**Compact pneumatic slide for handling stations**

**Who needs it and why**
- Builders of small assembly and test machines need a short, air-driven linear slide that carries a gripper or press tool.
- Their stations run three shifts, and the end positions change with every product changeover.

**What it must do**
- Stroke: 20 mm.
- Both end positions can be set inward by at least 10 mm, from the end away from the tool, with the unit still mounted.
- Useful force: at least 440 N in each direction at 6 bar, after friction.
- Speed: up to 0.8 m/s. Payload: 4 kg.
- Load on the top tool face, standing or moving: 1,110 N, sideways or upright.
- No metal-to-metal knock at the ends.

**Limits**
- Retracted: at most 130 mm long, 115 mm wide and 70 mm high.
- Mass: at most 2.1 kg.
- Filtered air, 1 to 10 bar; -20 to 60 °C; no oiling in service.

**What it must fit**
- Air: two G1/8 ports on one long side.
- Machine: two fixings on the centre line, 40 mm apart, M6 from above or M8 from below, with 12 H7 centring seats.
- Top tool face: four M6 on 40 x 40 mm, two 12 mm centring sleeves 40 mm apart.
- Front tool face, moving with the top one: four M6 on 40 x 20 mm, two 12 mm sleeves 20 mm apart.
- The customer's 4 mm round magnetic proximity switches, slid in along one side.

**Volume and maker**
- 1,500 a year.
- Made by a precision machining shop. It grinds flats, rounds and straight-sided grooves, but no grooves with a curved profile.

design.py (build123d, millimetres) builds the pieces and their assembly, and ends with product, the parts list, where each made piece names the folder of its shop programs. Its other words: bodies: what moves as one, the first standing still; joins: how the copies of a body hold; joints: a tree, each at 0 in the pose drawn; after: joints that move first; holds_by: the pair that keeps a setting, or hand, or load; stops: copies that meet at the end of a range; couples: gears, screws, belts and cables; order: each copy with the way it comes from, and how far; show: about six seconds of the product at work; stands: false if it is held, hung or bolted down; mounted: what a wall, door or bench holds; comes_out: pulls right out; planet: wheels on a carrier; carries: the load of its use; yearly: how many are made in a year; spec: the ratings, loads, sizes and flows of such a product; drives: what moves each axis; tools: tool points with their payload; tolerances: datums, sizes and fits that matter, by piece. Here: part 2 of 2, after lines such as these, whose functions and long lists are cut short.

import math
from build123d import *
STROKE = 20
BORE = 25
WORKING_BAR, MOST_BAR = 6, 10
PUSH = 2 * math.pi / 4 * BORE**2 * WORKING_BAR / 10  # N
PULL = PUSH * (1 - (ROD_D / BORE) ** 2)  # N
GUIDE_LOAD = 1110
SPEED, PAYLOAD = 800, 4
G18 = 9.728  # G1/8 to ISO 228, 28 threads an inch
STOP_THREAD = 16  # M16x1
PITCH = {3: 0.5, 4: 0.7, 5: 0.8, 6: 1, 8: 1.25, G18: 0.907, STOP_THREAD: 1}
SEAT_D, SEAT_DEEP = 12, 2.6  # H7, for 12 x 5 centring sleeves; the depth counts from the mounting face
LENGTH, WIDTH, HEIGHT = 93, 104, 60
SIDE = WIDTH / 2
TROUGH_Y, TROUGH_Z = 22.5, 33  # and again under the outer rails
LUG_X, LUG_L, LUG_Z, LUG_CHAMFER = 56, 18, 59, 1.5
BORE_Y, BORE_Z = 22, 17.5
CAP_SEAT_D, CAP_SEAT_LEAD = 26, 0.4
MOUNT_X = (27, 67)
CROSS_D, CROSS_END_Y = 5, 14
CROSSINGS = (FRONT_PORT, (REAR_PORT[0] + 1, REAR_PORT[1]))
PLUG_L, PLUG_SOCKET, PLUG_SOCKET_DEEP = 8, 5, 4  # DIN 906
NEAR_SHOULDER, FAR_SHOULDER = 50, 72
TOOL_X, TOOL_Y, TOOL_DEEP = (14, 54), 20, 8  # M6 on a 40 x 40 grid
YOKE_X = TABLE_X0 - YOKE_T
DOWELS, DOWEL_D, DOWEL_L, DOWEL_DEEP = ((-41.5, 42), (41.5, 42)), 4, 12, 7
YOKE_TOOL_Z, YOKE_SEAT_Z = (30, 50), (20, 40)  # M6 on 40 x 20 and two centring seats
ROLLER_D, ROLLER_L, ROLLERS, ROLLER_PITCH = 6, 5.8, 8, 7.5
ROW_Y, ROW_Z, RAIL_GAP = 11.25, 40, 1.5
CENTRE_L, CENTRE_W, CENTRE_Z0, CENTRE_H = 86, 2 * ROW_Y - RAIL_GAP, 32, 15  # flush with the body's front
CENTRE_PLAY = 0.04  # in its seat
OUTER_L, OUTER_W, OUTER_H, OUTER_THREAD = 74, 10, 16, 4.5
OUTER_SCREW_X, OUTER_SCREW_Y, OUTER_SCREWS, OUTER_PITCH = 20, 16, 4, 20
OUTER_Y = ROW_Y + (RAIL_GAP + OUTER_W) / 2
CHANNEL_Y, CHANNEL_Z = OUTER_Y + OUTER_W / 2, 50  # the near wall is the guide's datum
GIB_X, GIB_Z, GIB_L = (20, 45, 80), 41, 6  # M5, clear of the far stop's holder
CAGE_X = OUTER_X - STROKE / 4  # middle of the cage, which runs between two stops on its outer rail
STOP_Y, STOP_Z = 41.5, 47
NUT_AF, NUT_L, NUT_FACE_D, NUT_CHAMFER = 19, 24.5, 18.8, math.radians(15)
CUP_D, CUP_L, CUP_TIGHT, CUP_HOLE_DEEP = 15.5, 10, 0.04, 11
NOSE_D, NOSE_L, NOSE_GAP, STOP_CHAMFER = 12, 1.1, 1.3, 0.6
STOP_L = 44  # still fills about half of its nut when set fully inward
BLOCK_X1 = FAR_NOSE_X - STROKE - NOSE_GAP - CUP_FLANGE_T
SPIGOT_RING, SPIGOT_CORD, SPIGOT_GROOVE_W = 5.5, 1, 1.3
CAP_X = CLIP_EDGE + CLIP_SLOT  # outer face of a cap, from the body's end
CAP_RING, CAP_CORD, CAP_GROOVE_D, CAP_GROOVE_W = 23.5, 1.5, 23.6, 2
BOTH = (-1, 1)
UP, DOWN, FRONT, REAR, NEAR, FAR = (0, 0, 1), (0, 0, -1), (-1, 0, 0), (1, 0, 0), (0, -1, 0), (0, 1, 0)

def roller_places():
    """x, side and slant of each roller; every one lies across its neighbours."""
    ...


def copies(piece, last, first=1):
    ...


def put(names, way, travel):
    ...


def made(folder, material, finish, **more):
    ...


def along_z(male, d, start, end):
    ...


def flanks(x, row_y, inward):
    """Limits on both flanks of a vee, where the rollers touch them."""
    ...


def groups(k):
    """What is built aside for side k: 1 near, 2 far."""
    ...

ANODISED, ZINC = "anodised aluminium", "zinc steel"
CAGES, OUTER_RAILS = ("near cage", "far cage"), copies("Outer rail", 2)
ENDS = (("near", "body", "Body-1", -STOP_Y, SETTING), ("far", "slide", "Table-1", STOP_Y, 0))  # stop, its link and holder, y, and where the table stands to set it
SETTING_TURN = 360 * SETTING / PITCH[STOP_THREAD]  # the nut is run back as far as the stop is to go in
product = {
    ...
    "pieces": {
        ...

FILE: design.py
        "Front cap": made("front_cap", "aluminium 6061-T6", ANODISED),
        "Rear cap": made("rear_cap", "aluminium 6061-T6", ANODISED),
        "Stop screw": made("stop_screw", "free-cutting steel 11SMnPb30", ZINC, threads=[along_z(True, STOP_THREAD, NOSE_L, STOP_L)]),
        "Lock nut": made("lock_nut", "free-cutting steel 11SMnPb30", ZINC, threads=[along_z(False, STOP_THREAD, 0, NUT_L)]),  # 15 N m
        "Stop cup": made("stop_cup", "stainless steel 420", "stainless steel"),
        "Buffer": made("buffer", "TPU", "black rubber"),  # 60 Shore D
        "Bumper": made("bumper", "TPU", "grey plastic"),  # 60 Shore D
        "Yoke screw": {"bought": "ISO4762 M5x16", "finish": ZINC},  # 5 N m, thread lock
        "Centre rail screw": {"bought": "ISO4762 M4x16", "finish": ZINC},  # 2.5 N m, thread lock
        "Outer rail screw": {"bought": "ISO4762 M3x10", "finish": ZINC},  # 1.1 N m, thread lock
        "Gib screw": {"bought": f"ISO4026 M5x{GIB_L}", "finish": ZINC},  # 0.4 N m, about 400 N each; thread lock
        "Cage stop screw": {"bought": "ISO7380 M3x6", "finish": ZINC},  # 0.8 N m, thread lock
        "Rod screw": {"bought": "ISO4762 M6x16", "finish": ZINC},  # 5 N m, thread lock; tightened with the table out, against the rod's flats
        "Rod washer": {"bought": "ISO7089 M6"},
        "Piston nut": {"bought": "ISO7040 M6"},  # 3 N m
        "Roller": {"bought": f"crowned cylindrical roller {ROLLER_D} x {ROLLER_L} for crossed roller guides", "material": "bearing steel 100Cr6", "finish": "ground steel",
                   "grams": 1.28},  # one gauge of 0.002 in a slide
        "Dowel": {"bought": f"ISO2338 {DOWEL_D}x{DOWEL_L}"},
        "Cap O-ring": {"bought": f"ORING {CAP_RING}x{CAP_CORD}", "material": "rubber NBR"},
        "Piston O-ring": {"bought": f"ORING {SPIGOT_RING}x{SPIGOT_CORD}", "material": "rubber NBR"},
        "Piston seal": {"bought": "pneumatic piston lip seal 25 x 19 x 3.25, HNBR", "material": "rubber NBR", "finish": "green rubber", "grams": 0.7},  # NBR stands for HNBR
        "Rod seal": {"bought": "pneumatic rod lip seal with wiper 10 x 14 x 4, HNBR", "material": "rubber NBR", "finish": "green rubber", "grams": 0.3},  # NBR stands for HNBR
        "Rod bush": {"bought": "wrapped composite bush 10 x 12 x 10", "material": "mild steel strip with sintered bronze and PTFE lining", "finish": "tin-plated steel", "grams": 2.59},
        "Ring magnet": {"bought": "ring magnet 20 x 10 x 5, magnetised along, bonded neodymium, remanence 0.45 T", "material": "bonded neodymium magnet", "finish": "dark grey plastic",
                        "grams": 5.65},
        "Circlip": {"bought": "bore circlip DIN 472 26 x 1.2, groove 27.2 x 1.3", "material": "spring steel", "finish": "blackened spring steel", "grams": 1.6},
        "Port plug": {"bought": "taper screw plug DIN 906 R1/8 x 8, hexagon socket 5, with thread sealant", "material": "mild steel S235", "finish": ZINC, "grams": 3.8,
                      "threads": [along_z(True, G18, 0, -PLUG_L)]},  # the taper is drawn parallel
        "Type label": {"bought": "self-adhesive polyester label 20 x 15.5", "material": "PET", "finish": "#d8d8da plastic", "grams": 0.04},
    },
    "bodies": {
        "body": ["Body-1"],
        "slide": ["Table-1", "Yoke-1", "Stop cup-1", *copies("Yoke screw", 4), *copies("Outer rail screw", 2 * OUTER_SCREWS),
                  *OUTER_RAILS, *copies("Gib screw", len(GIB_X)), *copies("Cage stop", 4), *copies("Cage stop screw", 4),
                  *[name for piece in ("Dowel", "Piston rod", "Ring magnet", "Wear band", "Piston nut", "Rod coupling", "Rod washer", "Rod screw") for name in copies(piece, 2)],
                  *[name for piece in ("Piston half", "Piston seal", "Piston O-ring") for name in copies(piece, 4)]],
        **{f"{end} stop": [f"Stop screw-{k}", f"Buffer-{k}"] for k, (end, *_) in enumerate(ENDS, 1)},
        **{f"{end} nut": [f"Lock nut-{k}"] for k, (end, *_) in enumerate(ENDS, 1)},
        "near cage": ["Roller cage-1"],
        "far cage": ["Roller cage-2"],
        **{f"roller {n}": [f"Roller-{n}"] for n in range(1, 2 * ROLLERS + 1)},
    },
    "joins": [
        ["Stop cup-1", "Table-1", "press"], ["Stop cup-2", "Body-1", "press"], ["Bumper-1", "Body-1", "snap"], ["Type label-1", "Body-1", "glue"],
        *[[f"Dowel-{k}", "Table-1", "press"] for k in (1, 2)],  # m6 in H7, a light drive fit that the yoke shuts in; drawn size on size
        *[[f"Buffer-{k}", f"Stop screw-{k}", "snap"] for k in (1, 2)],
        *[[f"Rod bush-{k}", f"Front cap-{k}", "press"] for k in (1, 2)],  # the bush is sold oversize for an H7 seat; drawn size on size
        *[[clip, "Body-1", "snap"] for clip in copies("Circlip", 4)],
    ],
    "joints": [
        # from buffer to buffer; 6 bar presses each in by about 0.5 more
        {"name": "stroke", "type": "slide", "on": "body", "moves": "slide", "at": [CAGE_X, 0, ROW_Z], "axis": list(FRONT), "range": [0, STROKE]},
        *[{"name": f"{end} setting", "type": "screw", "on": link, "moves": f"{end} stop", "at": [LENGTH, y, STOP_Z], "axis": list(FRONT), "pitch": PITCH[STOP_THREAD],
           "range": [0, SETTING_TURN], "after": {f"{end} lock": SETTING_TURN, "stroke": stands}, "holds_by": [f"Lock nut-{k}", holder]}
          for k, (end, link, holder, y, stands) in enumerate(ENDS, 1)],
        *[{"name": f"{end} lock", "type": "screw", "on": f"{end} stop", "moves": f"{end} nut", "at": [LENGTH, y, STOP_Z], "axis": list(REAR), "pitch": PITCH[STOP_THREAD],
           "range": [0, 360 * NUT_L / PITCH[STOP_THREAD]], "comes_out": True} for end, _, _, y, _ in ENDS],
        *[{"name": f"{name} run", "type": "slide", "on": "body", "moves": name, "at": [CAGE_X, side * ROW_Y, ROW_Z], "axis": list(FRONT), "range": [0, STROKE / 2]}
          for name, side in zip(CAGES, BOTH)],
        *[{"name": f"roller {n} roll", "type": "hinge", "on": CAGES[side > 0], "moves": f"roller {n}", "at": [x, side * ROW_Y, ROW_Z],
           "axis": [0, -side * math.sin(math.radians(slant)), side * math.cos(math.radians(slant))]} for n, (x, side, slant) in enumerate(roller_places(), 1)],
    ],
    "couples": [  # the rollers roll between the rails, so each cage goes half as far as the table
        *[{"follows": f"roller {n} roll", "drive": "stroke", "ratio": math.degrees(1 / ROLLER_D), "between": [f"Roller-{n}", OUTER_RAILS[side > 0]], "friction": True, "planet": True}
          for n, (_, side, _) in enumerate(roller_places(), 1)],
        *[{"follows": f"{name} run", "drive": "stroke", "ratio": 0.5, "between": [f"Roller-{k * ROLLERS + 1}", "Centre rail-1"], "friction": True, "planet": True} for k, name in enumerate(CAGES)],
    ],
    "stops": [{"joint": "stroke", "at": 0, "between": ["Stop cup-1", "Buffer-1"]}, {"joint": "stroke", "at": STROKE, "between": ["Buffer-2", "Stop cup-2"]}],
    # both pistons at 6 bar: rated is the return force and peak the advance
    "drives": [{"joint": "stroke", "by": ["Body-1", "Piston half-1"], "rated": round(PULL), "peak": round(PUSH), "speed": SPEED, "brake": False}],
    "tools": [{"on": "Table-1", "at": [sum(TOOL_X) / 2, 0, HEIGHT], "payload_kg": PAYLOAD}],
    "order": [
        *groups(1), *groups(2),
        {"group": "table", "steps": [
            {"put": ["Table-1"]}, put("Stop cup-1", REAR, 50), put(copies("Dowel", 2), FRONT, 12), put("@outer rail 1", DOWN, 20), put("@outer rail 2", DOWN, 20),
            put(copies("Outer rail screw", 2 * OUTER_SCREWS), UP, 20), put(copies("Gib screw", len(GIB_X)), FAR, 32)]},
        {"group": "yoke", "steps": [{"put": ["Yoke-1"]}, put(copies("Rod coupling", 2), REAR, 8)]},
        {"put": ["Body-1"]}, put(copies("Port plug", 2), REAR, 10), put("Stop cup-2", REAR, 75), put("Bumper-1", FRONT, 8),
        # bores, seals and raceways are greased for life with silicone-free lithium grease
        put("@piston 1", FRONT, 85), put("@piston 2", FRONT, 85), put("@front cap 1", FRONT, 30), put("@front cap 2", FRONT, 30), put(copies("Circlip", 2), FRONT, 10),
        put("@rear cap 1", REAR, 15), put("@rear cap 2", REAR, 15), put(copies("Circlip", 4, 3), REAR, 10),
        put("Centre rail-1", UP, 30), put(copies("Centre rail screw", 4), UP, 25),
        # The table is laid on two 1.5 mm setting strips with its far rail slack, so the cages slide in free. Each gib screw is then set
        # with the rollers behind it, the far rail's four screws are tightened, and the strips come out.
        put("@table", UP, 30), put("@cage 1", REAR, 85), put("@cage 2", REAR, 85), put(copies("Cage stop", 4, 3), REAR, 10), put(copies("Cage stop screw", 4, 3), REAR, 15),
        put("@yoke", FRONT, 15), put(copies("Yoke screw", 4), FRONT, 25), put(copies("Rod washer", 2), FRONT, 12), put(copies("Rod screw", 2), FRONT, 25),
        put("@stop 1", REAR, 50), put("@stop 2", REAR, 52), put(copies("Lock nut", 2), REAR, 28), put("Type label-1", NEAR, 5),
    ],
    "show": [{"move": {"stroke": position}, "seconds": seconds} for seconds in (1.4, 0.9, 0.7) for position in (STROKE, 0)],
    "tolerances": {
        "Body": {"general": "ISO 2768-fH", "features": [
            *[{"at": [LENGTH / 2, side * BORE_Y, BORE_Z], "d": BORE, "size": "H8", "ra": 0.4} for side in BOTH],
            *[{"at": [x, side * BORE_Y, BORE_Z], "d": CAP_SEAT_D, "size": "H8"} for x in (CAP_X + 2, LENGTH - CAP_X - 2) for side in BOTH],
            *[{"at": [CAGE_X, side * CENTRE_W / 2, (CENTRE_Z0 + TROUGH_Z) / 2], "place": 0.015} for side in BOTH],
            {"at": [BLOCK_X1 - CUP_L / 2, STOP_Y, STOP_Z], "d": CUP_D, "size": "H7"},
            *[{"at": [x, 0, SEAT_DEEP / 2], "d": SEAT_D, "size": "H7"} for x in MOUNT_X]]},
        "Table": {"general": "ISO 2768-fH", "features": [
            {"at": [CAGE_X, -CHANNEL_Y, ROW_Z], "place": 0.015},
            {"at": [NEAR_SHOULDER - CUP_L / 2, -STOP_Y, STOP_Z], "d": CUP_D, "size": "H7"},
            {"at": [TOOL_X[0], 0, HEIGHT - SEAT_DEEP / 2], "d": SEAT_D, "size": "H7"},
            *[{"at": [TOOL_X[1], side * SEAT_D / 2, HEIGHT - SEAT_DEEP / 2], "place": 0.015} for side in BOTH]]},
        "Centre rail": {"general": "ISO 2768-fH", "features": [
            *[flank for side in BOTH for flank in flanks(CENTRE_L / 2, side * ROW_Y, -side)],
            *[{"at": [CENTRE_L / 2, side * (CENTRE_W - CENTRE_PLAY) / 2, CENTRE_Z0 - ROW_Z + 2], "place": 0.005} for side in BOTH]]},
        "Outer rail": {"general": "ISO 2768-fH", "features": [
            *flanks(0, ROW_Y - OUTER_Y, 1), {"at": [0, OUTER_W / 2, 0], "place": 0.005}, {"at": [0, 0, CHANNEL_Z - ROW_Z], "place": 0.005}]},
        "Yoke": {"general": "ISO 2768-fH", "features": [{"at": [YOKE_X + SEAT_DEEP / 2, 0, z], "d": SEAT_D, "size": "H7"} for z in YOKE_SEAT_Z]},
    },
    "stands": False,
    "mounted": ["Body-1"],
    "carries": [{"on": ["Table-1"], "newtons": GUIDE_LOAD}],
    "spec": {
        "size": [LUG_X + LUG_L + NUT_L - YOKE_X, WIDTH, HEIGHT],
        "grams": 1772,
        "celsius": [-20, 60],
        "mates": [["Body-1", "G1/8"], ["Table-1", "M6"], ["Yoke-1", "M6"]],
        "work": [{"drive": "stroke", "by": "fluid", "out": "stroke", "travel": STROKE, "newtons": 440, "rated": round(PULL)}],  # the return force less the seals' friction
        "loads": [{"in": "Body-1", "bar": MOST_BAR}, {"joint": "stroke", "newtons": round(PUSH)}, {"on": "Table-1", "newtons": GUIDE_LOAD, "way": [0, 1, 0], "at": [sum(TOOL_X) / 2, 0, HEIGHT]}],
        "flows": [{"of": "air", "bar": MOST_BAR, "in": [x, 3 - SIDE, z], "out": [x, CROSS_END_Y, z], "bore": 3} for x, z in CROSSINGS],
    },
}
